We run distribution warehouses and maintain our own trucks. We want driverless pallet stackers to take pallets from floor lanes to low racks, and will buy 300 a year.

1. Load: 1,400 kg, centred 600 mm from the forks' heel. Pallets are 1,200 mm long, 1,000 mm wide and open underneath. The entry openings run from 120 to 345 mm either side of the centre line and are 100 mm high.
2. Lift: 1,600 mm, serving racks at 1,500 mm. A full lift with full load takes 20 s at most.
3. Travel: 1.2 m/s loaded and 1.5 m/s empty on long runs. The approach to a pallet may be slower.
4. Size: no wider than the pallet, adding no more than 700 mm to its length. It must pass 2,000 mm doors with the forks down.
5. Mass: 800 kg at most without load; our goods lift takes 2,200 kg.
6. Duty: 20 pallets an hour, each 60 m loaded and 60 m back empty, for four hours between charges.
7. Charging: unattended, at our 24 V, 100 A stations. Their two contacts come from the side, 197 and 289 mm above the floor, each 100 mm long and 20 mm high.
8. Floors: dry, level concrete with steps of up to 4 mm at the joints. No wires or tape in the floor.
9. Safety: ISO 3691-4. People walk in the same aisles and must be able to stop it from either side.
10. Repair: one fitter with hand tools and a hoist changes the battery, the drive wheel or a load wheel within an hour.
11. Cost: works cost of 17,000 euros. The maker is a welded-steel fabricator with 15,000 euros for tooling on the whole machine and one mill that can take a welded frame.

The designer's answer:

**What carries the load**

The mass limit rules out a counterweight. Its centre can lie at most 700 mm ahead of the heel, so balance alone needs 1,400 x 600 / 700 = 1,200 kg, against 800 kg for the whole truck. The load needs wheels beneath it. Legs outside the pallet would break the width limit, but these pallets are open underneath, so the legs can go in under the forks.

I put the load wheels 1,025 mm behind the drive axle, and the heel at 305 mm. The load's centre is then at 905 mm, and the load wheels take 1,400 x 905 / 1,025 = 1,236 kg of it. With the truck's share, each of four wheels carries about 350 kg; the bought 80 x 60 mm rollers are rated at 600 kg. Each pair sits on a rocker that swings 3 degrees either way. Over its 104 mm pitch that follows a 5.4 mm step.

Each leg is two 18 x 60 mm bars. About 6.8 kN at the wheels, 770 mm from the rear edge of the mast's feet, makes 5.2 kN m. The bars alone would see 242 MPa there. Two 16 mm plates close the first 700 mm to a box and bring that to 100 MPa. Where the plates end, the bars see 61 MPa.

A fork must straddle its leg and stay under 100 mm. It is a folded 6 mm S355 channel, 180 x 60 mm, with its top at 88 mm. Ribs and tapered doublers line its sides. The root takes 6.87 kN x 0.6 m = 4.12 kN m and sees about 120 MPa; without the doublers it would be 174. The leg still has 8 mm a side. Each fork passes through a notch in a 40 mm beam, bevelled from both faces for a full weld.

**Getting 1,600 mm under a 2,000 mm door**

A single mast must reach the carriage's upper rollers, which stand at 610 mm when down and 2,210 mm when up. That misses the door. With two stages, the inner mast rises 800 mm and chains over its pulleys double this. The upper switch acts 10 mm before the plungers meet their stops. With a stroke of 800 mm that would cost 20 mm of lift, so the plungers have 810 mm. Closed, the mast is 1,545 mm high.

The plungers lift twice the load and carriage, plus the inner mast: about 31 kN, or 33 kN with friction. One central cylinder has fewer parts, but its push would bend the top tie between pulleys 170 mm out: 15 kN x 170 mm gives 261 MPa. Two cylinders 240 mm out leave a 70 mm lever and 108 MPa. They also leave the middle free for the fork sensors' cable.

Two 35 mm plungers have 1,924 mm2, so 33 kN needs 172 bar; the relief valve opens at 210 bar. A plunger extended by 980 mm buckles at 156 kN, taken as pinned at both ends, and sees 20 kN at relief. The 55 x 5 mm barrel has 95 MPa of hoop stress. At 6.8 l/min the inner mast rises at over 58 mm/s, so a full lift takes 14 s. That is 1.9 kW of oil power from a bought 3 kW unit. Each LH0844 leaf chain carries 7.5 kN and breaks at 44.5 kN.

**One driven wheel that keeps its grip**

Two driven wheels could steer by their speed difference, but need two gearboxes, motors and brakes. The cost aim favours one steered wheel, 230 x 75 mm, with a castor on each side. Rigid castors could lift it off the floor in a dip, so each hangs on two springs of 510 N. With the truck's centre taken 210 mm behind the axle, the drive wheel keeps 3.6 kN when empty.

Rolling at 2% takes 416 N loaded, or 48 N m at the wheel. The motor's 5 N m through 28:1 at 90% efficiency gives about 125 N m rated and 300 peak, which is also the gearbox's limit. Braking at 0.1 g with full load needs about 190 N m, since the rolling resistance helps.

Turning the loaded wheel on the spot takes at most about 5.2 kN x 0.7 x 37.5 mm = 137 N m, even if all its load stood on the tyre's edges. The steering servo gives 1.27 x 35 x 6.15 x 0.86 = 235 N m. A crossed roller ring rated at 135 kN static carries the wheel. Its seat and the servo's pilot fix the gears' centres, so both are bored in one set-up after welding. That is the frame's only turn on the large mill.

**Stacking the body**

To stay within 700 mm I stack everything: drive unit, battery shelf at 700 mm, battery, electronics, deck. A lead-acid pack of about 170 kg would take the truck to some 830 kg. Lithium iron phosphate weighs 58 kg. A round trip uses about 1.05 Ah, half of it in lifting. Twenty trips and 10 A for the electronics make 31 Ah an hour, or 124 Ah in four hours. I choose 180 Ah, which also suits currents of up to 395 A for seconds.

**What the shop makes**

At 300 a year and with this tooling money, the frame is laser-cut plate, sawn bar and mast profile, welded and painted. Forks, legs and mast channels are S355; shelves, side plates and deck are S235. An injection mould for a cover 1.13 m tall would take the whole tooling budget and more, so the cover is thermoformed ABS. That asks for draft and generous radii. Only the rounded fork noses are cast. Motors, gearboxes, bearings, castors, valves, sensors, drives and the computer are bought.

**Lines that move**

The traction motor's three cores cross over the steering axis, so 90 degrees either way only bends them. The fork sensors' cable hangs in an energy chain between mast tie and carriage, clear of the lift chains' stretch. The DN6 hoses don't move, and keep a 75 mm bend radius.

**Assembly and repair**

The weldments are finished and painted first. Castors and load wheels follow, then the wall electrics. The drive unit comes up from below, and its ring is screwed on from above, through holes in the battery shelf. Inner mast, cylinders and carriage go in from above; then come chains, upper electronics, pump unit, hoses, battery and cover.

Two screws release the cover. The battery slides 70 mm to its stops, where its lifting eyes clear the deck and the hoist can take its weight. With the forks raised and propped, a rear guard off and the steering at 90 degrees, the drive wheel's five screws face the fitter. A rocker's pin has a puller thread.

**Check against the brief**

1. Load: missed, since only the static sums are met. The fork roots are the weak spot: I estimate 245 MPa at the ground weld heel. A crack there would drop the load, so the roots must be made deeper or thicker until a fatigue sum covers the trucks' working life; that takes clearance from the floor or the legs. Still to be worked out are the load cycles in that life, the stress they allow at the weld, and the section that keeps to it. The roots' life is then to be tested. The legs' root welds, at about 90 MPa, need the same fatigue sum. The heel holds a pallet up to 15 mm off the beam. In its openings the forks have 22 mm beside them and 12 mm above; entry is to be tested.
2. Lift: met. The stops allow 1,620 mm, and the upper switch ends driven travel at 1,600 mm, a fork height of about 1,688 mm. Over a 1,500 mm rack the pallet's feet clear by 88 mm. Time met on paper, 14 of 20 s.
3. Travel: cover first, 1.2 m/s loaded is met, with 1.23 at 3,000 rpm on a tyre worn by 5 mm. Empty is missed: 3,500 rpm give 1.50 m/s new but 1.44 worn, so the motor must reach 3,650 rpm or the gear ratio must fall. No scanner looks over the forks, so that direction is held to 0.3 m/s.
4. Size: met. 920 of 1,000 mm over the bumper, 612 of 700 mm added to the pallet even at the 15 mm stand-off, 1,751 mm high for the 2,000 mm doors.
5. Mass: 720 of 800 kg, and 2,120 of the goods lift's 2,200 kg with full load: estimates to be weighed, stronger roots included.
6. Duty: 124 of 180 Ah, to be tested. Each pallet has 180 s, of which travel takes 90 and lifting 14; whether the rest fits into 76 s is to be timed.
7. Charging: heights met. The 166 x 32 mm contacts allow 33 mm of error along the truck and 6 mm in height. A drive tyre worn by 5 mm uses 4.4 mm of that height, so I must ask for your stations' tolerance. Unattended charging at 100 A is to be tested.
8. Floors: to be tested. The rockers follow 5.4 mm, but with full load two hard 80 mm wheels need 6.8 kN x 0.48 = 3.3 kN to climb 4 mm, and the drive peaks at 300 / 0.115 = 2.6 kN. It crosses such a joint with a run-up, not from a standstill against it. The computer must therefore back it off and try again at 0.3 m/s, a routine still to be written: the loaded truck then holds 95 J, and lifting 6.8 kN by 4 mm takes 27 J. A laser scanner on the tower navigates, so the floor stays bare.
9. Safety: front scanner, contact edge and a stop button on each side; conformity is to be tested. With full load at full height I estimate that it tips sideways at 5 to 6 degrees if the load's centre is 500 mm above the forks, so it only creeps with raised forks.
10. Repair: times to be tested.
11. Cost: not costed. Before release, parts and labour must be priced against 17,000 euros, and all tooling against 15,000. The single drive, the cut and welded frame and the formed cover serve it. Cut edges must be broken by hand before painting, which adds labour.

The model that follows doesn't yet have the stronger fork roots under 1 or the faster drive under 3. The roots alter steel parts, and I hold back its release for both.

design.py (build123d, millimetres) builds the pieces and their assembly, and ends with product, the parts list, where each made piece names the folder of its shop programs. Its other words: bodies: what moves as one, the first standing still; joins: how the copies of a body hold; joints: a tree, each at 0 in the pose drawn; stops: copies that meet at the end of a range; couples: gears, screws, belts and cables; rolls: how it runs on the floor; springs: their two ends; cables: drawn only; order: each copy with the way it comes from, and how far; show: about six seconds of the product at work; along: threaded on before the wire is fixed; carries: the load of its use; yearly: how many are made in a year; spec: the ratings, loads, sizes and flows of such a product; drives: what moves each axis; tools: tool points with their payload. Part 1 of 5:

FILE: design.py
"""Slim driverless pallet stacker: 1400 kg, 1600 mm lift, one steered drive wheel, 24 V.

x runs across the truck, y toward the fork tips, z up. The origin lies on the floor under the steering axis.
"""
import functools
import math
from typing import NamedTuple

from build123d import *


UP, DOWN, FRONT, BACK, RIGHT, LEFT = (0, 0, 1), (0, 0, -1), (0, -1, 0), (0, 1, 0), (1, 0, 0), (-1, 0, 0)
SIDES = (1, -1)
LOW = (Align.CENTER, Align.CENTER, Align.MIN)
HIGH = (Align.CENTER, Align.CENTER, Align.MAX)
CLEAR = {3: 3.4, 5: 5.5, 6: 6.6, 8: 9, 10: 11, 12: 13.5}  # clearance holes by thread; a hole at a thread's own size is tapped
LEAD_IN, WELD_PLAY = 0.5, 0.2

# Body
BODY_HALF, BODY_TOP, BODY_BACK, BODY_CHAMFER, BODY_SEAM = 420, 1226, 130, 38, 2
SIDE_T, SIDE_BEND, SIDE_BACK, SIDE_STEP, SKIRT_Z, DECK_HALF = 6, 8, 255, 775, 35, 340
INSIDE_HALF, CREASE_Z = BODY_HALF - SIDE_T, BODY_TOP - BODY_CHAMFER
BASE_TOP, BASE_T = 92, 15
NOSE_FRONT, NOSE_SWEEP, NOSE_BOW, NOSE_CORNER = -252, 1600, 11.5, 109
RIM_T, RIM_SIDE_TOP, RIM_SCREW_Z, RIM_SCREW_Y = 6, 80, 52, (18, 106, 208)
EDGE_OUT, EDGE_H, EDGE_END = 34, 44, -35
RAIL_T, RAIL_H, RAIL_SCREW_ANGLES, RAIL_SCREW_Y = 7, 20, (-10, -5, 0, 5, 10), -90  # the contact edge's rail
BULKHEAD_T, PORTAL_HALF, DRIVE_ROOM, CASTOR_ROOM = 20, 152, 132, 106
SHELF_Z, SHELF_T, SHELF_BORE, SHELF_TAB, WALL_T = 340, 20, 180, 74, 6
TRAY_Z, TRAY_T, TRAY_FRONT = 700, 6, -100  # battery shelf
DRIVER_HOLE, BORING_HOLE = 18, 70
TONGUE_W = 64  # behind the tower the rear wall reaches up to the mast tie
SHELF_TOP, TRAY_TOP, WALL_FACE = SHELF_Z + SHELF_T, TRAY_Z + TRAY_T, BODY_BACK - WALL_T
GUARD_Y, GUARD_T, GUARD_Z, GUARD_SCREW_Y, GUARD_SCREW_Z = 150, 3, (88, 330), 174, (130, 290)  # hatch behind the drive wheel
RISER_X, RISER_Y = (148, 172), -110  # where the scanner's and the contact edge's leads climb
LOOM_X, LOOM_Y, LOOM_Z = (-232, -225, -218), (-98, -105, -112, -119), (676, 683, 690)  # the signal leads pass beside the battery and under its shelf
VENT_Z, VENT_SIZE, VENT_PITCH, VENTS = 1150, (70, 8), 20, 20  # behind the electrical plate
STEP_CAP_T, STEP_BLOCK_H, STEP_SCREW_Y = 3, 40, (150, 235)

# Cover and light strip
COVER_FRONT, COVER_SWEEP, COVER_BOW, COVER_CORNER, COVER_BOTTOM = -138, 5000, 3.5, 75, 96
COVER_WALL, COVER_DRAFT, COVER_BLEND = 4, 3, 10
SHIELD_FRONT, SHIELD_BOTTOM, SHIELD_LOW_HALF, SHIELD_TAPER, SHIELD_CORNER = -148, 445, 88, 5.5, 24
STRIP_Z, STRIP_L, STRIP_W = 808, 545, 30
DIFFUSER_L, DIFFUSER_W, DIFFUSER_T = 575, 56, 7
STRIP_BOARD, STRIP_HOLES, STRIP_PLUG = (54, 520), (44, 400), (-20, 184)
LUG_T, LUG_W, LUG_SCREW, INSERT_HOLE = 20, 20, (20, 1160), 7  # the cover's glued blocks
FOOT_X, FOOT_Y, FOOT_HOLE, FOOT_MOUTH = 230, -114, 14.5, 22  # a foot finds its screw's head from 5 mm off
BOARD_T, STANDOFF_H, STANDOFF_STUD, CLINCH_HOLE = 1.6, 8, 6, {3: 4.2, 5: 6.4}

# Forks, legs and load wheels
FORK_X, FORK_W, FORK_H, FORK_T, FORK_BEND, FORK_TOP, FORK_L = 232, 180, 60, 6, 8, 88, 1150
HEEL_Y, BEAM_T = 305, 40
CARRIAGE_Y, NOSE_Y = HEEL_Y - BEAM_T, HEEL_Y + FORK_L - FORK_W / 2
WINDOW_L, WINDOW_W, ROCKER_Y = 175, 85, 1025
RIB_T, RIB_H, TIP_EYE_Z, TIP_BOSS = 8, 45, 54, 76
DOUBLER_T, DOUBLER_FULL, DOUBLER_L, DOUBLER_TOE = 8, 200, 480, 20
LEG_T, LEG_H, LEG_TOP, LEG_GAP, LEG_END = 18, 60, 78, 84, 1165  # a fork passes its leg with 8 mm a side at the heel and 16 further out
LEG_TIE_L, LEG_TIE_T, LEG_TIE_Y = 40, 16, (ROCKER_Y - 118, ROCKER_Y + 118)
LEG_PLATE_L, LEG_PLATE_T, LEG_PLATE_SINK = 700, 16, 4  # the plates lie below the bars' edges, which leaves room for their welds
GUSSET_Z, LEG_MIDDLE = LEG_TOP - LEG_PLATE_SINK, LEG_TOP - LEG_H / 2
HEAVY_T, CROSS_TIE_W, MAST_FOOT_W = 20, 40, 118  # roots, gussets and mast feet
CROSS_TIE_TOP = LEG_MIDDLE + CROSS_TIE_W / 2
LOAD_D, LOAD_W, LOAD_PITCH, HUB_D = 80, 60, 104, 62
AXLE_D, BEARING_D, BEARING_W, SHIM_T = 20, 47, 14, 1  # ball bearing 6204
BEARING_SEAT, AXLE_PLAY = BEARING_D - 0.02, 0.03  # N7 for the turning outer ring; the standing inner ring slides on
ROCKER_L, ROCKER_H, ROCKER_TOE, ROCKER_T, ROCKER_SWING = 230, 40, 16, 10, 3
AXLE_SEAT, ROCKER_BUSH, PIN_FLAT_W, PIN_FLAT_SINK = 5, 23, 9, 2
AXLE_Z, ROCKER_GAP = LOAD_D / 2, LOAD_W + 2 * SHIM_T + 0.2  # the wheels' end play keeps their bearings free

# Mast
MAST_HALF, MAST_TOP, MAST_Z, STROKE = 390, 1545, SKIRT_Z + HEAVY_T, 810  # the upper switch ends driven travel at 800
CHANNEL_W, CHANNEL_H, CHANNEL_T, STAGE_GAP = 120, 42, 12, 4
OUTER_Y, INNER_HALF = BODY_BACK + CHANNEL_W / 2, MAST_HALF - CHANNEL_H - STAGE_GAP
INNER_Y, INNER_CLEAR = OUTER_Y + STAGE_GAP, INNER_HALF - CHANNEL_H
TIE_Z, TIE_S = 1312, 35
TIE_Y, TIE_TOP = BODY_BACK - TIE_S / 2, TIE_Z + TIE_S
LOW_TIE_Z, LOW_TIE_H = 402, 60
STOP_SCREW_Z, STOP_X, STOP_W, STOP_D, STOP_END = (1468, 1530), 363, 25, 30, 15
MAST_SCREW_AT = (140, 1468)
EAR_Y, EAR_T, EAR_Z, EAR_TOP_W, EAR_LOW_W = 222, 10, 1275, 66, 30
ROLLER_D, ROLLER_W, STUB_D, STUB_COLLAR, STUB_L, STUB_HOLE = 95.5, 22, 35, 4.5, 19, 25
PAD_D, PAD_T, PAD_SPIGOT, PAD_WEAR = 48, 6, 2.5, 1.5
ROLLER_SEAT = STUB_COLLAR + SHIM_T  # 0 to 2.5 mm of shims under each roller set 0.5 mm of side play
MAST_ROLLER_Z, CARRIAGE_ROLLER_Z = (115, 595), (150, 610)
CHAIN_X, CHAIN_D, PULLEY_Z = 170, 12, 1428
PULLEY_PITCH, PULLEY_W, PULLEY_RIM, PULLEY_GROOVE = 128, 30, 134, 21
PULLEY_Y, PULLEY_X = TIE_Y + PULLEY_PITCH / 2, (CHAIN_X, -CHAIN_X)
RUN_Y = TIE_Y + PULLEY_PITCH  # the chains' rear run
HANGER_T, HANGER_W, HANGER_GAP = 12, 58, PULLEY_W + 2
PIN_D, CLIP_GROOVE, CLIP_T, CLIP_SLOT, PIN_END = 35, 33, 1.5, 1.6, 5  # circlip DIN 471 35
PIN_PLAY, PIN_GRIP = 0.6, HANGER_GAP / 2 + HANGER_T + 0.5
BUSH_D, BUSH_L, BUSH_OVER = 39, 30, 0.06  # wrapped bush 35 x 39 x 30, sold oversize for an H7 seat
ANCHOR_D, ANCHOR_H, ANCHOR_STUD, ANCHOR_THREAD, ANCHOR_SET = 25, 28, 75, 70, 23  # the carriage's anchors set the chains by 12 mm each way
ANCHOR_PIN, ANCHOR_PIN_Z, ANCHOR_SLOT, ANCHOR_SLOT_X, ANCHOR_SLOT_Z = 5.1, 21.5, 4.4, 4.3, 14.5  # clevis for leaf chain LH0844, ISO 4347
TRUNK_X, LOOP_Y, LOOP_R, LOOP_Z, LOOP_D = -108, 185, 48, 470, 16  # the fork sensors' trunk hangs in an energy chain between mast tie and carriage
LOOP_X, TRUNK_DECK_Y, TRUNK_SCREW, END_D, END_L, END_T, END_SCREW = TRUNK_X + 2 * LOOP_R, 85, 24, 20, 30, 4, 17

# Carriage
LOW_BEAM_H, CARRIAGE_TOP, CHEEK_T, CHEEK_BACK, CHEEK_Z = 100, 515, 12, 320, (160, 200)
NOTCH_W, NOTCH_R, NOTCH_BEVEL = FORK_W + 1, FORK_BEND + FORK_T, 15
BEAM_HOLDS = [(s * 345, 80) for s in SIDES]
CHEEK_SCREW_Y = 289
CARRIAGE_HALF = BODY_HALF - CHEEK_T
ROLLER_PLATE_T, ROLLER_PLATE_X, BACKREST_T = 15, INNER_CLEAR - STAGE_GAP, 5
ANCHOR_BAR_HALF, ANCHOR_BAR_FRONT, WIRE_X, WIRE_LEAD_Z, PALLET_EYE_Z = 198, 222, 70, 380, 125

RAM_X, RAM_Y, PLUNGER_D = 240, 183, 35
BARREL_D, BARREL_WALL, RAM_FOOT_H, RAM_PORT_Z, RAM_SPIGOT, WELD_BEVEL = 55, 5, 48, 25, 20, 4
HEAD_D, HEAD_H, HEAD_TOP, HEAD_SOCKET = 66, 64, 1365, 8
BLEED_Z, BLEED_FACE, BLEED_SPOT = -45, 32, 14  # bleed screw under the gland
GLAND_THREAD, GLAND_PITCH, GLAND_NECK, GLAND_H, GLAND_LAND = 52, 1.5, 30, 26, 12
SEAL_GROOVE, WIPER_GROOVE, ORING_GROOVE = (45, 5, 13), (43, 18, 22), (47.4, -9.4, -4)  # diameter and heights
GLAND_BORE, GLAND_PLAY, BACKUP_T = 52.2, 0.05, 1.4  # the gland's land centres it in the head; a back-up ring closes what gap is left
DISC_D, DISC_T, STAY_T, STAY_SCREW, STAY_HOLE = 44, 10, 6, 22, 12  # the stay is set by 2 mm each way
DISC_SEAT, DISC_PLAY, DISC_LEAD_IN = 4, 0.1, 1.5  # the stop disc's seat centres it on the plunger's ground end
PLUNGER_Z, PLUNGER_TOP = HEAD_TOP - GLAND_NECK - STROKE - DISC_SEAT, MAST_TOP - CHANNEL_T
BARREL_L = HEAD_TOP - HEAD_H + HEAD_SOCKET - SHELF_TOP - RAM_FOOT_H
HOSE_D, HOSE_BEND = 12, 75  # DN6 to EN 857 1SC, and its least bend radius
HOSE_Y, PORT_THREAD, PORT_DEPTH, PORT_FACE, PORT_SPOT = 105, 14, 27, 24.5, 24  # oil ports M14 x 1.5 in a spot face
ELBOW_Y, ELBOW_NUT_Y, ELBOW_NUT_L = 93, 119, 14  # the swivel nut stands in front of the rear wall, where a spanner swings
PORT_SEAL, BLEED_SEAL = (14.7, 17.3, 22, 1.5), (6.7, 8.25, 11, 1)  # bonded seals: lip, steel ring's bore, outside and thickness

# Drive and steering
WHEEL_D, WHEEL_W, WHEEL_RIM, WHEEL_PCD = 230, 75, 186, 80
FIRST_STAGE, DRIVE_RATIO, LAYSHAFT_X = 4.2, 28, 62
MODULE, RING_TEETH, PINION_TEETH, BACKLASH, GEAR_W, PINION_W, GEAR_BOSS = 2, 123, 20, 0.1, 24, 25, 2
SLEW_BORE, SLEW_D, SLEW_W, SLEW_RACE, SLEW_INNER_PCD, SLEW_OUTER_PCD = 115, 240, 28, 178, 139, 217
SLEW_SEAT, SLEW_PLAY, SHELF_HOLDS = 3, 0.15, (390, 140)  # the ring's recess in the shelf
SLEW_TOP = SHELF_Z + SLEW_SEAT
SLEW_Z = SLEW_TOP - SLEW_W
GEAR_Z, SEAT_D, PILOT_L, GEARBOX_PILOT = SLEW_Z - GEAR_BOSS - GEAR_W, 166, 5, 100
MOTOR_RING_H, MOTOR_RING_SINK, MOTOR_PILOT, MOTOR_PCD, MOTOR_L, FLANGE_T = 26, 9, 110, 145, 180, 10  # 130 mm servo flange
MOTOR_Z = SLEW_TOP + MOTOR_RING_H
PHASE_Y, PHASE_PITCH, PHASE_Z, TERMINAL_H = 88, 12, 662, 177  # the motor's three cores leave its terminal box upward
BRAKE_Z, BRAKE_D, BRAKE_L, BRAKE_PCD, BRAKE_SLEEVE = MOTOR_Z + MOTOR_L, 103, 49.8, 90, 9
BRAKE_FLANGE, BRAKE_DISC, BRAKE_PLATE, BRAKE_GAP, BRAKE_HUB, BRAKE_HUB_L = 7, 7, 6, 0.2, 30, 20
ENCODER_FLANGE, ENCODER_H, ENCODER_LEAD_X = 4, 32, 7
STEER_ANGLE, STEER_R, STEER_PILOT, STEER_PCD, STEER_SHAFT, STEER_KEY = 210, MODULE * (RING_TEETH + PINION_TEETH) / 2, 50, 70, 16, (5, 10.3)
PINION_TURN = STEER_ANGLE - 180 + (STEER_ANGLE * RING_TEETH / 360 % 1 - 0.5) * 360 / PINION_TEETH
DOG_Z, DOG_TOP, DOG_R, STEER_STOP_R, STEER_STOP_D, STEER_STOP_ANGLES, ZERO_Y = 262, 278, 146, 141, 25, (-12, 192), 140
SENSOR_GAP, NUT_T = 2, 4  # the inductive switches reach 4 mm, and are set by their lock nuts

# Sprung castors
CASTOR_X, CASTOR_D, CASTOR_H, CASTOR_TRAIL, CASTOR_HOLES = 290, 125, 155, 38, (60, 80)
CASTOR_PLATE, CASTOR_SHIM, CARRIER_T, POST_X, POST_D, POST_BUSH, POST_BUSH_L = (85, 100), 3, 12, 68, 20, 23, 20
CASTOR_T, CASTOR_RISE, CASTOR_DROP = 5, 16, 5  # the rise takes up 5 mm of wear on the drive tyre and an 11 mm sill
CAP_D, CAP_T, GUIDE_D, GUIDE_WALL, GUIDE_TOP = 32, 4, 30, 4, SHELF_TOP + 8
SPRING_D, SPRING_WIRE, SPRING_COILS, SPRING_FREE = 45, 6, 16, 207  # 510 N each as fitted and 740 at full rise, which leaves 3.6 and 2.7 kN on the empty truck's drive wheel
CARRIER_TOP = CASTOR_H + CASTOR_SHIM + CARRIER_T
GUIDE_Z, POST_TOP = CARRIER_TOP + CASTOR_RISE, GUIDE_TOP + CASTOR_DROP
SPRING_L = SHELF_Z - CARRIER_TOP

# Tower, screen, lamps and scanners
TOWER_W, TOWER_D, TOWER_WALL, TOWER_TOP, DISC_PLATE_T = 120, 80, 6, 1509, 6
TOWER_BACK = BODY_BACK - TIE_S
TOWER_Y, TOWER_FRONT = TOWER_BACK - TOWER_D / 2, TOWER_BACK - TOWER_D
POST_Y, LIDAR_POST_D, LIDAR_POST_WALL, PLATFORM_Z, PLATFORM_D = 59, 70, 3, 1618, 185
PLATFORM_FLAT = BODY_BACK - 6 - POST_Y  # lets the inner mast rise past it with 10 mm
POST_GUSSET = (40, 26)
LEVEL_ANGLES = (35, 145, 215, 325)  # set screws that level the lidar
LIDAR_PLATE_D, LEVEL_PCD, LIDAR_PCD, LIDAR_Z = 172, 154, 80, PLATFORM_Z + 2 * DISC_PLATE_T
SCREEN_W, SCREEN_H, SCREEN_T, SCREEN_Z, SCREEN_BACK, VESA = 245, 200, 32, 1334, -38, 75
SCREEN_BUTTON_AT, SCREEN_BUTTON_D = (102, -80), 16
BRACKET_T, BRACKET_H, BRACKET_SCREW_Y, BRACKET_SCREW_Z = 3, 120, 48, (1314, 1379)
ARM_Z, ARM_W, ARM_H, ARM_FRONT, ARM_SCREW_X, ARM_SCREW_Z = 1438, 70, 62, -95, 22, 1485
WARN_Y, WARN_W, WARN_H, WARN_T, WARN_TILT, WARN_LEAD_Z = -62, 168, 80, 50, 22, 1466
WHIP_Y, WHIP_Z, WHIP_L, WHIP_LEAN, AMBER_LEAD_Y, AMBER_LEAD_Z = 76, 1410, 160, 6, 74, 1354
ROD_AERIAL, ISOLATOR, AMBER_Y, AMBER_Z, AMBER_D = (215, 70), (305, 70), 183, 1465, 70
SCANNER_Y, SCANNER_Z, SCANNER_S, SCANNER_H, SCANNER_SCREW, TRAY_TIP = -200, BASE_TOP - BASE_T, 60, 65, 20, -232
HOOD_HALF, HOOD_FOOT, HOOD_H, HOOD_Y, HOOD_SCREW = 40, 68, 55, (-218, -176, -146), (57, -160)

# Side controls and charging block
BUTTON_HOLE, STOP_AT, ROCKER_AT, ROCKER_SIZE = 22.3, (64, 1147), (56, 797), (22, 46)
RECESS_AT, RECESS_SIZE, BUTTON_Z, SWITCH_PLATE_T = (55, 985), (56, 218), (1067, 1017, 967, 917), 2
CHARGE_AT, CHARGE_L, CHARGE_H, CHARGE_T, CHARGE_GROOVE, CHARGE_SCREW = (127, 243), 226, 166, 16, 4, 63
CONTACT_L, CONTACT_H, CONTACT_T, CONTACT_SUNK, CONTACT_PITCH, CONTACT_SCREW = 166, 32, 8, 6, 92, 55
SLEEVE_D, SLEEVE_BORE, SLEEVE_HOLE, WASHER_T = 12, 7, 12.5, 1.6
SLEEVE_L = CHARGE_T - CONTACT_SUNK
PALM_T, LUG_BARREL, LUG_L, LUG_LEAN = 3, 12, 36, (0, 25)  # the charging cables' lugs

# Power unit, battery and electrical plate
PUMP_AT, TANK_D, PUMP_HOLES, PUMP_PORT_X = (-310, 20), 130, (166, 120), 15
BATTERY_X, BATTERY_SIZE, BATTERY_SCREW_X, BATTERY_FOOT_Y, BATTERY_TAB_Z = 75, (560, 200, 280), 150, -86, 1006
RUNNER_X, RUNNER_W, RUNNER_T, RUNNER_SCREW_Y = 260, 24, 6, (-60, 90)
BATTERY_STOP_X, BATTERY_STOP_Y, BATTERY_DRAW = 230, -92, 70  # drawn out to its stops, the pack's middle is 54 mm inside the shelf and its eyes are clear of the deck
BATTERY_Z, BATTERY_Y = TRAY_TOP + RUNNER_T, WALL_FACE - BATTERY_SIZE[1] / 2
BATTERY_TOP, BATTERY_PLUS, BATTERY_MINUS, BATTERY_BUS = BATTERY_Z + BATTERY_SIZE[2], (265, 0), (335, -45), (48, 20)
PLATE_AT, PLATE_SIZE, PLATE_T, PLATE_MOUNTS, MOUNT_H = (15, 1112), (500, 184), 3, (474, 156), 15
PLATE_FACE = WALL_FACE - MOUNT_H - PLATE_T
LIMIT_AT = ((280, LOW_TIE_Z + 6), (-270, LOW_TIE_Z + STROKE - 10))  # the low tie's lower edge passes them just before each end of the stroke
BOARD_AT, BOARD_SIZE, BOARD_HOLES = (104, 1112), (130, 150), (120, 140)
BOARD_OUTPUTS = ("warn", "amber right", "amber left", "sounder", "strip", "valve", "pump coil", "charge coil")
BOARD_INPUTS = ("upper limit", "lower limit", "zero", "start", "computer", "drives", "battery")
BOARD_PLUGS = {"supply": (0, -66), **{name: (x, 56 - 16 * k) for x, names in ((56, BOARD_OUTPUTS), (-56, BOARD_INPUTS)) for k, name in enumerate(names)}}
SOCKET_L, STUD_L, STUD_BOSS, GROMMET_D = 10, 18, 4, 14
FUSE_PITCH, FUSE_T = 60, 1  # strip fuses, DIN 43560


class Unit(NamedTuple):
    """A cased electrical unit on an upright plate: its centre (x, z), the plate's face (y), its size, and its sockets and studs about its centre."""
    at: tuple
    face: float
    size: tuple
    sockets: dict = {}
    studs: dict = {}
    flange: float = 6
    hole_x: float = 0

    def holes(self):
        w, h, _ = self.size
        return [(x, s * (h / 2 + 7)) for x in ((-w / 2 + 10, w / 2 - 10) if w > 100 else (self.hole_x,)) for s in SIDES]

    def screws(self):
        return [(self.at[0] + x, self.at[1] + z) for x, z in self.holes()]

    def port(self, name):
        x, z = {**self.sockets, **self.studs}[name]
        return self.at[0] + x, self.face - self.size[2] - (SOCKET_L if name in self.sockets else STUD_L), self.at[1] + z


# Electrical units
TRACTION = Unit((205, PHASE_Z - 82), WALL_FACE, (150, 190, 61),
                {"feedback": (-55, 35), "bus in": (-20, 10), "bus out": (-55, -15), "steering supply": (-55, -65), "stop": (-20, -65), "key": (60, 25)},
                {"u": (-50, 82), "v": (-15, 82), "w": (20, 82), "plus": (60, -15), "minus": (60, -70)})
STEERING = Unit((-165, 580), WALL_FACE, (76, 120, 50), {"steering supply": (-18, 42), "motor": (18, 42), "safe": (0, 10), "bus": (-18, -25), "feedback": (18, -25)})
PUMP, MAIN, CHARGE = (Unit((325, z), WALL_FACE, (60, 60, 60), {"coil": (-20, -15)}, {"a": (0, -15), "b": (0, 15)}, hole_x=-20) for z in (640, 550, 460))
FUSE = Unit((327, 1040), WALL_FACE, (70, 50, 60), {"tap": (22, -15)}, {"in": (-18, 8), "out": (18, 8)})
RADIO = Unit((-345, 1074), WALL_FACE, (90, 44, 30), {"link": (-28, 0), "aerial 1": (2, 0), "aerial 2": (28, 0)})
SOUNDER = Unit((-330, 1156), WALL_FACE, (60, 56, 30), {"lead": (21, -19)})
COMPUTER = Unit((-128, 1112), PLATE_FACE, (150, 130, 50), {"supply": (55, -45), "bus": (20, -45), "radio": (-55, -45), "safety": (-20, -45), "lidar": (55, 45), "screen": (20, 45), "aerial": (-20, 45)})
SAFETY_COLUMNS = (("stop left", "valve", "pump coil", "main coil", "drives", "link"), ("forks", "speed", "steering", "height", "edge", "scanner"), ("stop right", "panel", "supply", "valve in", "pump in"))
SAFETY = Unit((-8, 1112), PLATE_FACE, (70, 130, 56), {name: (22 * (i - 1), 21 * (2.5 - k)) for i, names in enumerate(SAFETY_COLUMNS) for k, name in enumerate(names)})
CONVERTER = Unit((208, 1112), PLATE_FACE, (60, 120, 44), {"in": (12, -42), "board": (-12, -14), "computer": (12, 14), "safety": (-12, 42)})
JUNCTION = Unit((LOOP_X, 380), HEEL_Y - BACKREST_T, (90, 60, 22), {"trunk": (0, 16), "right": (30, -16), "heel": (0, -16), "left": (-30, -16)}, flange=7)
WALL_UNITS, PLATE_UNITS = (TRACTION, STEERING, MAIN, PUMP, CHARGE, FUSE, RADIO, SOUNDER), (COMPUTER, SAFETY, CONVERTER)


def seat(point, way, x_dir=None):
    """A place at the point whose z runs the given way."""
    return Plane(point, x_dir=x_dir, z_dir=way).location


def upright(x, y, z):
    """A place on an upright plate: x stays x, y runs up, z runs toward the front."""
    return seat((x, y, z), FRONT, RIGHT)


def sideways(side, x, y, z):
    """A place whose z runs outward on that side, and whose y runs up."""
    return seat((side * x, y, z), (side, 0, 0), (0, side, 0))


def polar(radius, angle):
    return radius * math.cos(math.radians(angle)), radius * math.sin(math.radians(angle))


def ring(diameter, count, start=0):
    return [polar(diameter / 2, start + 360 * k / count) for k in range(count)]


def grid(size, centre=(0, 0)):
    return [(centre[0] + i * size[0] / 2, centre[1] + j * size[1] / 2) for i in SIDES for j in SIDES]


def circles(diameter, places):
    """Round holes in the open sketch."""
    with Locations(*places):
        Circle(diameter / 2, mode=Mode.SUBTRACT)


def window(x0, x1, y0, y1, radius=0, mode=Mode.ADD):
    """A rectangle in the open sketch, by its edges."""
    with Locations(((x0 + x1) / 2, (y0 + y1) / 2)):
        RectangleRounded(abs(x1 - x0), abs(y1 - y0), radius, mode=mode) if radius else Rectangle(abs(x1 - x0), abs(y1 - y0), mode=mode)


def boss(diameter, start, way, length, mode=Mode.ADD):
    """A round boss on the open part."""
    with Locations(seat(start, way)):
        Cylinder(diameter / 2, length, align=LOW, mode=mode)


def bore(diameter, start, way, depth):
    boss(diameter, start, way, depth, Mode.SUBTRACT)


def pad(x0, x1, y0, y1, z0, z1, mode=Mode.ADD):
    """A block on the open part, by its faces."""
    with Locations(((x0 + x1) / 2, (y0 + y1) / 2, (z0 + z1) / 2)):
        Box(abs(x1 - x0), abs(y1 - y0), abs(z1 - z0), mode=mode)


def half_section(*points):
    """The sketch of a turned piece: (diameter, height) round its half section."""
    with BuildSketch(Plane.XZ) as section:
        Polygon(*[(d / 2, z) for d, z in points], align=None)
    return section.sketch


def turned(*points):
    with BuildPart() as piece:
        revolve(half_section(*points), Axis.Z)
    return piece.part


def strip(plane, thickness, radius, *corners):
    """The section of a bent sheet: its middle line through the corners, with that inside radius at each bend."""
    with BuildSketch(plane) as section:
        with BuildLine():
            FilletPolyline(*corners, radius=radius + thickness / 2)
            offset(amount=thickness / 2, side=Side.BOTH, kind=Kind.INTERSECTION)
        make_face()
        for end, before in ((corners[0], corners[1]), (corners[-1], corners[-2])):
            way = Vector(*end) - Vector(*before)
            with Locations(Location((*end, 0), math.degrees(math.atan2(way.Y, way.X)))):
                Rectangle(thickness, 1.1 * thickness, align=(Align.MIN, Align.CENTER), mode=Mode.SUBTRACT)
    return section.sketch


def bow_line(front, sweep, bow, corner, inset, back, draft=0):
    """The plan of nose and cover: a bowed front, a short flat, a round corner and a straight side to y = back, on both sides."""
    a, d = math.radians(bow), math.radians(draft)
    front, sweep, corner, half = front + inset, sweep - inset, corner - inset, BODY_HALF - inset / math.cos(d)
    start = Vector(sweep * math.sin(a), front + sweep * (1 - math.cos(a)))
    along, inward = Vector(math.cos(a), math.sin(a)), Vector(-math.sin(a), math.cos(a))
    centre = start + inward * corner
    flat = along * (half - corner / math.cos(d) + centre.Y * math.tan(d) - centre.X) / (along.X - along.Y * math.tan(d))
    right = [start, start + flat, centre + flat + Vector(math.cos(d), -math.sin(d)) * corner, Vector(half + back * math.tan(d), back)]
    left = [Vector(-p.X, p.Y) for p in right]
    with BuildLine() as line:
        Line(left[3], left[2])
        RadiusArc(left[2], left[1], -corner)
        Line(left[1], left[0])
        ThreePointArc(left[0], (0, front), right[0])
        Line(right[0], right[1])
        RadiusArc(right[1], right[2], -corner)
        Line(right[2], right[3])
    return line.wire()


def nose_line(inset, back):
    return bow_line(NOSE_FRONT, NOSE_SWEEP, NOSE_BOW, NOSE_CORNER, inset, back)


def cover_line(inset, back):
    return bow_line(COVER_FRONT, COVER_SWEEP, COVER_BOW, COVER_CORNER, inset, back, COVER_DRAFT)


def closed(line):
    """The face inside a plan line, shut across its back."""
    return Face(Wire([*line.edges(), Edge.make_line(line @ 1, line @ 0)]))


STEER_AT = polar(STEER_R, STEER_ANGLE)
STEER_SCREWS = [(STEER_AT[0] + x, STEER_AT[1] + y) for x, y in ring(STEER_PCD, 4, STEER_ANGLE + 45)]
STEER_STOPS = [polar(STEER_STOP_R, a) for a in STEER_STOP_ANGLES]
SLEW_SCREWS, STACK_SCREWS, MOTOR_SCREWS, BRAKE_SCREWS = ring(SLEW_OUTER_PCD, 12, 15), ring(SLEW_INNER_PCD, 6), ring(MOTOR_PCD, 4, 45), ring(BRAKE_PCD, 3, 90)
POSTS = [(s * CASTOR_X + k * POST_X, 0) for s in SIDES for k in SIDES]
PUMP_SCREWS = grid(PUMP_HOLES, PUMP_AT)
BATTERY_SCREWS, RUNNERS, BATTERY_STOPS = ([BATTERY_X + s * x for s in SIDES] for x in (BATTERY_SCREW_X, RUNNER_X, BATTERY_STOP_X))
CHARGE_SCREWS = [(CHARGE_AT[0] + k * CHARGE_SCREW, CHARGE_AT[1]) for k in (-1, 0, 1)]
STUD_Y = CHARGE_AT[0] - CONTACT_SCREW
EDGE_LEAD_Y, EDGE_LEAD_HOLE = EDGE_END - 25, 8
CONTACT_SCREWS = grid((2 * CONTACT_SCREW, CONTACT_PITCH), CHARGE_AT)
RAIL_SCREWS = [*[seat((NOSE_SWEEP * math.sin(a), NOSE_FRONT + NOSE_SWEEP * (1 - math.cos(a)), RIM_SCREW_Z - SKIRT_Z), (-math.sin(a), math.cos(a), 0)) for a in map(math.radians, RAIL_SCREW_ANGLES)],
               *[seat((s * BODY_HALF, RAIL_SCREW_Y, RIM_SCREW_Z - SKIRT_Z), (-s, 0, 0)) for s in SIDES]]


# Chassis weldment

def make_base_plate():
    back = BODY_BACK - BULKHEAD_T
    with BuildPart() as plate:
        with BuildSketch():
            add(closed(nose_line(0, BODY_SEAM)))
            window(-INSIDE_HALF, INSIDE_HALF, 0, back)
            for x, room in ((0, DRIVE_ROOM), (CASTOR_X, CASTOR_ROOM), (-CASTOR_X, CASTOR_ROOM)):  # wheel wells
                circles(2 * room, [(x, 0)])
                window(x - room, x + room, 0, back, mode=Mode.SUBTRACT)
            circles(12, [(x, RISER_Y) for x in RISER_X])
            window(-HOOD_HALF - 4, HOOD_HALF + 4, TRAY_TIP - 4, HOOD_Y[2] + 2, 2, Mode.SUBTRACT)  # the scanner's well
            circles(5, [(s * HOOD_SCREW[0], HOOD_SCREW[1]) for s in SIDES])
            circles(8, [(s * FOOT_X, FOOT_Y) for s in SIDES])
            circles(BORING_HOLE, [STEER_AT])
        extrude(amount=BASE_T)
    return plate.part


def make_scanner_tray():
    """Hangs in the well from the hood's screws, and lifts out with the scanner on it"""
    t, (_, cheek, back), floor = BRACKET_T, HOOD_Y, SCANNER_Z - BASE_TOP
    right = [(HOOD_HALF - t / 2, floor - t / 2), (HOOD_HALF - t / 2, t / 2), (HOOD_FOOT, t / 2)]
    with BuildPart() as tray:
        extrude(strip(Plane.XZ, t, t, *[(-x, z) for x, z in reversed(right)], *right), back - cheek, dir=FRONT)
        with BuildSketch(Plane.XY.offset(floor)) as tongue:
            window(7 - HOOD_HALF, HOOD_HALF - 7, TRAY_TIP - back, cheek - back)
            fillet(tongue.vertices().group_by(Axis.Y)[0], 14)
        extrude(amount=-t)
        bore(16, (0, SCANNER_Y - back, floor), DOWN, t)
        for s in SIDES:
            bore(CLEAR[5], (s * SCANNER_SCREW, SCANNER_Y - back, floor), DOWN, t)
            bore(CLEAR[5], (s * HOOD_SCREW[0], HOOD_SCREW[1] - back, 0), UP, t)
    return tray.part


def make_bulkhead():
    """Carries a leg, a mast channel and one end of the drive shelf"""
    leg, low = FORK_X + LEG_GAP / 2 + LEG_T, LEG_TOP - LEG_H
    with BuildPart() as plate:
        with BuildSketch(Plane.XZ):
            Polygon((PORTAL_HALF, low), (leg + 10, low), (leg + 40, SKIRT_Z), (INSIDE_HALF, SKIRT_Z), (INSIDE_HALF, SHELF_Z), (PORTAL_HALF, SHELF_Z), align=None)
            circles(36, [(INSIDE_HALF + 6, CHARGE_AT[1])])  # keeps the weld from the charging block's middle screw
        extrude(amount=BULKHEAD_T / 2, both=True)
    return plate.part


def drive_shelf_blank():
    """Seat of the slewing ring, the steering motor, the castor guides and the cylinders"""
    with BuildPart() as shelf:
        with BuildSketch():
            add(closed(cover_line(12, BODY_SEAM)))
            window(-INSIDE_HALF, INSIDE_HALF, BODY_SEAM, BODY_BACK)
            for s in SIDES:
                window(s * RAM_X - SHELF_TAB / 2, s * RAM_X + SHELF_TAB / 2, 0, RAM_Y + 32, 10)
            window(-RAM_X, RAM_X, 0, GUARD_Y + 8)
            window(RISER_X[0] - 12, RISER_X[1] + 12, RISER_Y - 40, RISER_Y + 14, 10, Mode.SUBTRACT)
            window(INSIDE_HALF - 32, BODY_HALF + 20, STUD_Y - 46, STUD_Y + 16, 10, Mode.SUBTRACT)  # charging cables
            circles(SHELF_BORE, [(0, 0)])
            circles(STEER_PILOT - 4, [STEER_AT])
            circles(CLEAR[8], SLEW_SCREWS)
            circles(5, STEER_SCREWS)
            circles(STEER_STOP_D + WELD_PLAY, STEER_STOPS)
            circles(12, [(0, ZERO_Y)])
            circles(GUIDE_D + WELD_PLAY, POSTS)
            circles(RAM_SPIGOT, [(s * RAM_X, RAM_Y) for s in SIDES])
            circles(CLEAR[6], grid(SHELF_HOLDS))  # hold it down while it is machined
        extrude(amount=SHELF_T)
    return shelf.part


def make_drive_shelf():
    """The ring's seat and the motor's pilot are cut in one set-up after welding, which holds the gears' centres to 0.2 mm, and leaves them backlash"""
    with BuildPart() as shelf:
        add(drive_shelf_blank())
        bore(SLEW_D + SLEW_PLAY, (0, 0, 0), UP, SLEW_SEAT)
        bore(STEER_PILOT, (*STEER_AT, 0), UP, SHELF_T)
    return shelf.part


def make_steering_stop():
    """Ends under the shelf's top, for a plug weld; the steering's peak torque bends it with 160 MPa"""
    with BuildPart() as pin:
        Cylinder(STEER_STOP_D / 2, SHELF_TOP - 4 - DOG_Z, align=LOW)
    return pin.part


def make_rear_wall():
    top, corner = BODY_TOP - SIDE_T, BODY_CHAMFER - 2.5
    with BuildPart() as wall:
        with BuildSketch(Plane.XZ):
            right = [(INSIDE_HALF, SHELF_TOP), (INSIDE_HALF, top - corner), (INSIDE_HALF - corner, top), (TONGUE_W / 2, top), (TONGUE_W / 2, TIE_Z)]  # the tongue takes the chains' pull past the tower and the deck
            Polygon(*right, *[(-x, z) for x, z in reversed(right)], align=None)
            for x in (RAM_X, 0, -RAM_X):  # oil fittings and the zero switch's lead
                window(x - 16, x + 16, SHELF_TOP - 10, SHELF_TOP + RAM_PORT_Z + 16, 6, Mode.SUBTRACT)
            circles(5, [p for unit in WALL_UNITS for p in unit.screws()] + grid(PLATE_MOUNTS, PLATE_AT))
            circles(6, [(x, BATTERY_TAB_Z) for x in BATTERY_SCREWS])
            with Locations((PLATE_AT[0], VENT_Z)), GridLocations(VENT_PITCH, 0, VENTS, 1):
                SlotOverall(*VENT_SIZE, rotation=90, mode=Mode.SUBTRACT)
            circles(12, LIMIT_AT)
            circles(GROMMET_D, [(WIRE_X, WIRE_LEAD_Z)])  # height encoder's lead
        extrude(amount=WALL_T)
    return wall.part


def make_battery_shelf():
    with BuildPart() as shelf:
        with BuildSketch():
            window(-INSIDE_HALF, INSIDE_HALF, TRAY_FRONT, WALL_FACE)
            window(-INSIDE_HALF, PUMP_AT[0], TRAY_FRONT, -55, mode=Mode.SUBTRACT)
            window(-INSIDE_HALF, 6 - INSIDE_HALF, TRAY_FRONT, BODY_SEAM, mode=Mode.SUBTRACT)
            window(PUMP_AT[0] - TANK_D / 2 - 3, PUMP_AT[0] + TANK_D / 2 + 3, TRAY_FRONT - 20, 116, 10, Mode.SUBTRACT)  # tank and hoses
            window(BATTERY_X + BATTERY_SIZE[0] / 2 + 2, BODY_HALF + 20, TRAY_FRONT - 20, 30, 10, Mode.SUBTRACT)  # power cables
            window(PUMP_AT[0], LOOM_X[-1] + 10, TRAY_FRONT - 20, LOOM_Y[0] + 10, 10, Mode.SUBTRACT)  # signal leads
            circles(6, PUMP_SCREWS + [(x, BATTERY_FOOT_Y) for x in RUNNERS])
            circles(5, [(x, y) for x in RUNNERS for y in RUNNER_SCREW_Y] + [(x, BATTERY_STOP_Y) for x in BATTERY_STOPS])
            circles(DRIVER_HOLE, SLEW_SCREWS + MOTOR_SCREWS + STEER_SCREWS)
        extrude(amount=TRAY_T)
    return shelf.part


def make_battery_runner():
    """The pack slides on two of these; the screws' heads lie 0.5 mm deep"""
    with BuildPart() as runner:
        with BuildSketch():
            window(-RUNNER_W / 2, RUNNER_W / 2, TRAY_FRONT, WALL_FACE - 8, 3)
            circles(CLEAR[6], [(0, BATTERY_FOOT_Y)])
        extrude(amount=RUNNER_T)
        with Locations(*[(0, y, RUNNER_T) for y in RUNNER_SCREW_Y]):
            CounterSinkHole(CLEAR[5] / 2, 12.2 / 2, counter_sink_angle=90)
    return runner.part


def side_plate(side):
    """Flat below, folded twice by 45 degrees at the top; its outer face lies on x = 0."""
    mid, lean, top = -SIDE_T / 2, SIDE_T / 2 * math.tan(math.radians(22.5)), BODY_TOP - SIDE_T / 2
    corners = (mid, SKIRT_Z), (mid, CREASE_Z - lean), (-BODY_CHAMFER - lean, top), (DECK_HALF - BODY_HALF, top)
    with BuildPart() as plate:
        extrude(strip(Plane.XZ.offset(-BODY_SEAM), SIDE_T, SIDE_BEND, *corners), SIDE_BACK - BODY_SEAM, dir=BACK)
        with BuildSketch(Plane.YZ):
            window(BODY_BACK, SIDE_BACK, SIDE_STEP, BODY_TOP)
            window(BODY_BACK, BODY_BACK + 6, SIDE_STEP - 38, SIDE_STEP)  # relief at the step
        extrude(amount=-BODY_HALF, mode=Mode.SUBTRACT)
        with BuildSketch(Plane.YZ):
            with Locations(*[(y, RIM_SCREW_Z) for y in RIM_SCREW_Y]):
                Circle(6 / 2)
            with Locations(STOP_AT):
                Circle(BUTTON_HOLE / 2)
            if side > 0:
                with Locations(RECESS_AT):
                    RectangleRounded(*RECESS_SIZE, 8)
                with Locations(ROCKER_AT):
                    Rectangle(*ROCKER_SIZE)
                with Locations(*CHARGE_SCREWS):
                    Circle(6 / 2)
                with Locations(*CONTACT_SCREWS):
                    Circle(16)  # air gap round the live studs
        extrude(amount=-SIDE_T, mode=Mode.SUBTRACT)
        with Locations(seat((0, *LUG_SCREW), RIGHT)):
            CounterSinkHole(CLEAR[6] / 2, 13.5 / 2, SIDE_T, counter_sink_angle=90)  # holds the cover
        if side < 0:
            mirror(about=Plane.YZ, mode=Mode.REPLACE)
    return plate.part


def make_side_plate_right():
    return side_plate(1)


def make_side_plate_left():
    return side_plate(-1)


def make_switch_plate():
    with BuildPart() as plate:
        with BuildSketch():
            RectangleRounded(RECESS_SIZE[0] + 20, RECESS_SIZE[1] + 20, 6)
            circles(BUTTON_HOLE, [(0, z - RECESS_AT[1]) for z in BUTTON_Z])
        extrude(amount=SWITCH_PLATE_T)
    return plate.part


def make_deck():
    with BuildPart() as deck:
        with BuildSketch():
            window(-DECK_HALF, DECK_HALF, BODY_SEAM, BODY_BACK)
            window(-45, 45, TOWER_Y - 28, TOWER_Y + 28, 12, Mode.SUBTRACT)  # leads into the tower
            circles(12, [ROD_AERIAL])
            circles(BUTTON_HOLE, [ISOLATOR])
            circles(GROMMET_D, [(TRUNK_X, TRUNK_DECK_Y)])
            window(-TONGUE_W / 2 - 0.5, TONGUE_W / 2 + 0.5, WALL_FACE, BODY_BACK, mode=Mode.SUBTRACT)
        extrude(amount=SIDE_T)
    return deck.part


def make_step_block():
    """Ties the side plate's step to the mast."""
    with BuildPart() as block:
        Box(INSIDE_HALF - MAST_HALF, CHANNEL_W, STEP_BLOCK_H, align=HIGH)
        with Locations(*[(0, y - OUTER_Y, 0) for y in STEP_SCREW_Y]):
            Hole(5 / 2, 14)
    return block.part


def make_step_cap():
    with BuildPart() as cap:
        with BuildSketch():
            RectangleRounded(INSIDE_HALF - MAST_HALF - 2, CHANNEL_W, 3)
            circles(CLEAR[5], [(0, y - OUTER_Y) for y in STEP_SCREW_Y])
        extrude(amount=STEP_CAP_T)
    return cap.part


def bumper_rim_blank():
    with BuildPart() as rim:
        with BuildSketch():
            add(closed(nose_line(-RIM_T, SIDE_BACK)))
            add(closed(nose_line(0, SIDE_BACK + 1)), mode=Mode.SUBTRACT)
        extrude(amount=BASE_TOP - SKIRT_Z)
        with BuildSketch(Plane.YZ):
            low, high = RIM_SIDE_TOP - SKIRT_Z, BASE_TOP - SKIRT_Z
            Polygon((-30, high), (0, low), (SIDE_BACK, low), (SIDE_BACK, high), align=None)
            with Locations(*[(y, RIM_SCREW_Z - SKIRT_Z) for y in RIM_SCREW_Y]):
                Circle(CLEAR[6] / 2)
            with Locations((EDGE_LEAD_Y, RIM_SCREW_Z - SKIRT_Z)):
                Circle(EDGE_LEAD_HOLE / 2)  # the contact edge's lead
        extrude(amount=BODY_HALF + 20, both=True, mode=Mode.SUBTRACT)
    return rim.part


def make_bumper_rim():
    with BuildPart() as rim:
        add(bumper_rim_blank())
        with Locations(*RAIL_SCREWS):
            Cylinder(CLEAR[5] / 2, 3 * RIM_T, mode=Mode.SUBTRACT)
    return rim.part


# Legs and load wheels

def make_leg_bar():
    with BuildPart() as bar:
        with BuildSketch(Plane.XZ):
            Rectangle(LEG_T, LEG_H)
        extrude(amount=LEG_END - BODY_BACK, dir=BACK)
        pin = Vector(0, ROCKER_Y - BODY_BACK, AXLE_Z - LEG_TOP + LEG_H / 2)
        bore(AXLE_D, pin - Vector(LEG_T / 2, 0, 0), RIGHT, LEG_T)
        bore(8, pin, UP, LEG_H)
    return bar.part


def flat_bar(width, length, thickness):
    with BuildPart() as bar:
        with BuildSketch():
            Rectangle(width, length)
        extrude(amount=thickness)
    return bar.part


def make_leg_tie():
    return flat_bar(LEG_GAP, LEG_TIE_L, LEG_TIE_T)  # the rocker's stops


def make_leg_plate():
    """Two of them close the leg to a box; the full load then gives 90 MPa at the root's welds"""
    return flat_bar(LEG_GAP, LEG_PLATE_L, LEG_PLATE_T)


def make_leg_root():
    return flat_bar(LEG_GAP, SIDE_BACK - BODY_BACK, HEAVY_T)


def make_mast_foot():
    return flat_bar(MAST_FOOT_W, SIDE_BACK - BODY_BACK, HEAVY_T)


def make_leg_gusset():
    """Leads the cylinder's thrust into the leg"""
    with BuildPart() as gusset:
        with BuildSketch(Plane.YZ):
            foot, high = SIDE_BACK - BODY_BACK - 8, SHELF_Z - GUSSET_Z
            Polygon((0, 0), (foot, 0), (foot, 30), (RAM_Y + 24 - BODY_BACK, high), (0, high), align=None)
            circles(6, [(GUARD_SCREW_Y - BODY_BACK, z - GUSSET_Z) for z in GUARD_SCREW_Z])
        extrude(amount=HEAVY_T / 2, both=True)
    return gusset.part


def make_gear_guard():
    """Keeps hands from the steering gear; with it off, the gear is greased and the drive wheel changed"""
    t, (low, high), screw = GUARD_T, GUARD_Z, GUARD_SCREW_Y - GUARD_Y
    x = RAM_X - HEAVY_T / 2 - t / 2
    with BuildPart() as guard:
        extrude(strip(Plane.XY, t, t, (-x, screw + 12), (-x, t / 2), (x, t / 2), (x, screw + 12)), high - low, dir=UP)
        for z in GUARD_SCREW_Z:
            bore(CLEAR[6], (-RAM_X, screw, z - low), RIGHT, 2 * RAM_X)
    return guard.part


def make_cross_tie():
    """Its welds keep off the legs' edges, and its top stays under the fork sensors' leads"""
    with BuildPart() as tie:
        Box(2 * (FORK_X - LEG_GAP / 2 - LEG_T), CROSS_TIE_W, CROSS_TIE_W, align=HIGH)
        with Locations(*[(WIRE_X + s * 40, 0, 0) for s in SIDES]):
            Hole(5 / 2, 14)
    return tie.part


def rocker_plate_blank():
    with BuildPart() as plate:
        with BuildSketch():
            half, high = ROCKER_L / 2, ROCKER_H / 2
            right = [(half - 45, -high), (half, 0), (half, ROCKER_TOE), (half - 25, ROCKER_TOE), (half - 45, high)]
            Polygon(*right, *[(-x, y) for x, y in reversed(right)], align=None)
            circles(ROCKER_BUSH, [(0, 0)])
        extrude(amount=ROCKER_T)
        with Locations(*[(s * LOAD_PITCH / 2, 0, ROCKER_T) for s in SIDES]):
            CounterSinkHole(CLEAR[6] / 2, 13.5 / 2, counter_sink_angle=90)
    return plate.part

def make_rocker_plate():
    """The axles bear in its seats; the screws only hold it on them"""
    with BuildPart() as plate:
        add(rocker_plate_blank())
        for s in SIDES:
            bore(AXLE_D, (s * LOAD_PITCH / 2, 0, 0), UP, AXLE_SEAT)
    return plate.part


def plain_pin(diameter, length, stock=0):
    """A chamfered pin, with that much on each side for grinding."""
    with BuildPart() as pin:
        Cylinder(diameter / 2 + stock, length)
        chamfer(pin.edges().filter_by(GeomType.CIRCLE), 2 * LEAD_IN + stock)
    return pin.part


def rocker_pin_blank(stock=0):
    length = LEG_GAP + 2 * LEG_T - 2
    with BuildPart() as pin:
        add(plain_pin(AXLE_D - AXLE_PLAY, length, stock))
        bore(8, (0, 0, length / 2), DOWN, 20)  # for a puller
    return pin.part


def make_rocker_pin():
    """A set screw on each flat keeps it from turning and from walking out"""
    with BuildPart() as pin:
        add(rocker_pin_blank())
        for s in SIDES:
            middle = s * (LEG_GAP + LEG_T) / 2
            pad(-AXLE_D, AXLE_D, AXLE_D / 2 - PIN_FLAT_SINK, AXLE_D, middle - PIN_FLAT_W / 2, middle + PIN_FLAT_W / 2, Mode.SUBTRACT)
    return pin.part


def make_load_axle(stock=0):
    """Spaces the rocker's plates; the leg's bars keep its two screws from backing out"""
    length = ROCKER_GAP + 2 * AXLE_SEAT
    with BuildPart() as axle:
        add(plain_pin(AXLE_D - AXLE_PLAY, length, stock))
        for s in SIDES:
            bore(6, (0, 0, s * length / 2), (0, 0, -s), 16)
    return axle.part


def make_load_hub():
    end, land, c = LOAD_W / 2, LOAD_W / 2 - BEARING_W, LEAD_IN
    upper = [(41, land), (BEARING_SEAT, land), (BEARING_SEAT, end - c), (BEARING_D + 2 * c, end), (HUB_D, end)]
    return turned(*upper, *[(d, -z) for d, z in reversed(upper)])


def make_load_tyre():
    with BuildPart() as tyre:
        Cylinder(LOAD_D / 2, LOAD_W)
        fillet(tyre.edges().filter_by(GeomType.CIRCLE), 3)
        Hole(HUB_D / 2)
    return tyre.part


# Castor suspension

def make_castor_carrier():
    with BuildPart() as carrier:
        with BuildSketch():
            RectangleRounded(2 * POST_X + SPRING_D + 5, 110, 24)
            circles(8, grid(CASTOR_HOLES))
            circles(CLEAR[10], [(s * POST_X, 0) for s in SIDES])  # the posts are tightened while they stand in their guides
        extrude(amount=CARRIER_T)
    return carrier.part


def make_castor_shim():
    """Its thickness is chosen so that the castor just meets the floor."""
    with BuildPart() as shim:
        with BuildSketch():
            RectangleRounded(*CASTOR_PLATE, 7.5)
            circles(CLEAR[8], grid(CASTOR_HOLES))
        extrude(amount=CASTOR_SHIM)
    return shim.part


def tapped_rod(diameter, length):
    """Ground bar with M10 in each end."""
    with BuildPart() as rod:
        Cylinder(diameter / 2, length, align=LOW)
        chamfer(rod.edges().filter_by(GeomType.CIRCLE), 1.5)
        bore(10, (0, 0, 0), UP, 22)
        bore(10, (0, 0, length), DOWN, 22)
    return rod.part


def make_castor_post():
    return tapped_rod(POST_D, POST_TOP - CARRIER_TOP)


def make_post_guide():
    """Has a bush in each end; its foot is the carrier's stop."""
    return washer(GUIDE_D, POST_BUSH, GUIDE_TOP - GUIDE_Z)


def washer(outside, inside, thickness):
    with BuildPart() as disc:
        with BuildSketch():
            Circle(outside / 2)
            Circle(inside / 2, mode=Mode.SUBTRACT)
        extrude(amount=thickness)
    return disc.part


def make_post_cap():
    return washer(CAP_D, CLEAR[10], CAP_T)


def make_castor_spring():
    return washer(SPRING_D, SPRING_D - 2 * SPRING_WIRE, SPRING_L)


# Steering gear

def gear_outline(teeth):
    """Involute teeth of 20 degrees, the first one on +x."""
    pitch = MODULE * teeth / 2
    base, tip, root = pitch * math.cos(math.radians(20)), pitch + MODULE, pitch - 1.25 * MODULE
    involute = lambda r: math.tan(math.acos(base / r)) - math.acos(base / r)
    half = lambda r: math.degrees((math.pi * MODULE / 2 - BACKLASH) / (2 * pitch) + involute(pitch) - involute(max(r, base)))
    start = max(root + 0.25 * MODULE, base)
    foot = half(start) + math.degrees(0.2 * MODULE / root)
    edges = []
    for k in range(teeth):
        a = 360 * k / teeth
        rise, fall = ([polar(r, a + s * half(r)) for r in (start, (start + tip) / 2, tip)] for s in (-1, 1))
        gap = [fall[0], polar(root, a + foot), polar(root, a + 360 / teeth - foot), polar(start, a + 360 / teeth - half(start))]
        edges += [Edge.make_three_point_arc(*rise), Edge.make_line(rise[2], fall[2]), Edge.make_three_point_arc(*fall[::-1]), *map(Edge.make_line, gap, gap[1:])]
    return Face(Wire(edges))


def gear_tip(teeth):
    return MODULE * (teeth + 2)


def ring_gear_blank(outside=gear_tip(RING_TEETH)):
    seat_z, c, pilot = GEAR_W + GEAR_BOSS, LEAD_IN, SLEW_BORE - 0.04
    return turned((GEARBOX_PILOT + 2 * c, 0), (outside, 0), (outside, GEAR_W), (SEAT_D, GEAR_W), (SEAT_D, seat_z), (pilot, seat_z),
                  (pilot, seat_z + PILOT_L - c), (pilot - 2 * c, seat_z + PILOT_L), (GEARBOX_PILOT - 2, seat_z + PILOT_L), (GEARBOX_PILOT - 2, 10), (GEARBOX_PILOT, 10), (GEARBOX_PILOT, c))


def make_ring_gear():
    with BuildPart() as gear:
        add(ring_gear_blank(SEAT_D + 20))
        with Locations(*STACK_SCREWS):
            Hole(CLEAR[8] / 2)
        extrude(gear_outline(RING_TEETH) - Face(Wire.make_circle(SEAT_D / 2 + 5)), GEAR_W, dir=UP)
    return gear.part


def pinion_blank(hole=STEER_SHAFT):
    mouth, tip = STEER_SHAFT + 2 * LEAD_IN, gear_tip(PINION_TEETH)
    return turned((hole, 0), (tip, 0), (tip, PINION_W), (mouth, PINION_W), (hole, PINION_W - (mouth - hole) / 2))


def make_steering_pinion():
    with BuildPart() as pinion:
        add(pinion_blank())
        extrude(gear_outline(PINION_TEETH), PINION_W, dir=UP, mode=Mode.INTERSECT)
        pad(0, STEER_KEY[1], -STEER_KEY[0] / 2, STEER_KEY[0] / 2, 0, PINION_W, Mode.SUBTRACT)  # keyway DIN 6885
    return pinion.part


def make_pinion_cap():
    return washer(26, CLEAR[5], CAP_T)


def motor_ring_blank():
    c, pilot, top = LEAD_IN, SLEW_BORE - 0.04, MOTOR_RING_H
    return turned((GEARBOX_PILOT, -PILOT_L), (pilot - 2 * c, -PILOT_L), (pilot, c - PILOT_L), (pilot, 0), (SEAT_D, 0), (SEAT_D, top - c), (SEAT_D - 2 * c, top),
                  (MOTOR_PILOT + 2 * c, top), (MOTOR_PILOT, top - c), (MOTOR_PILOT, top - 6), (GEARBOX_PILOT, top - 6))


def make_motor_ring():
    with BuildPart() as seat_ring:
        add(motor_ring_blank())
        with Locations(*[(x, y, MOTOR_RING_H) for x, y in STACK_SCREWS]):
            CounterBoreHole(CLEAR[8] / 2, 15 / 2, MOTOR_RING_SINK)
        with Locations(*MOTOR_SCREWS):
            Hole(8 / 2)
    return seat_ring.part


# Mast

def channel_section():
    """The mast profile: its back on x = 0, its flanges toward -x."""
    with BuildSketch() as section:
        window(-CHANNEL_H, 0, -CHANNEL_W / 2, CHANNEL_W / 2)
        window(-CHANNEL_H, -CHANNEL_T, CHANNEL_T - CHANNEL_W / 2, CHANNEL_W / 2 - CHANNEL_T, mode=Mode.SUBTRACT)
    return section.sketch
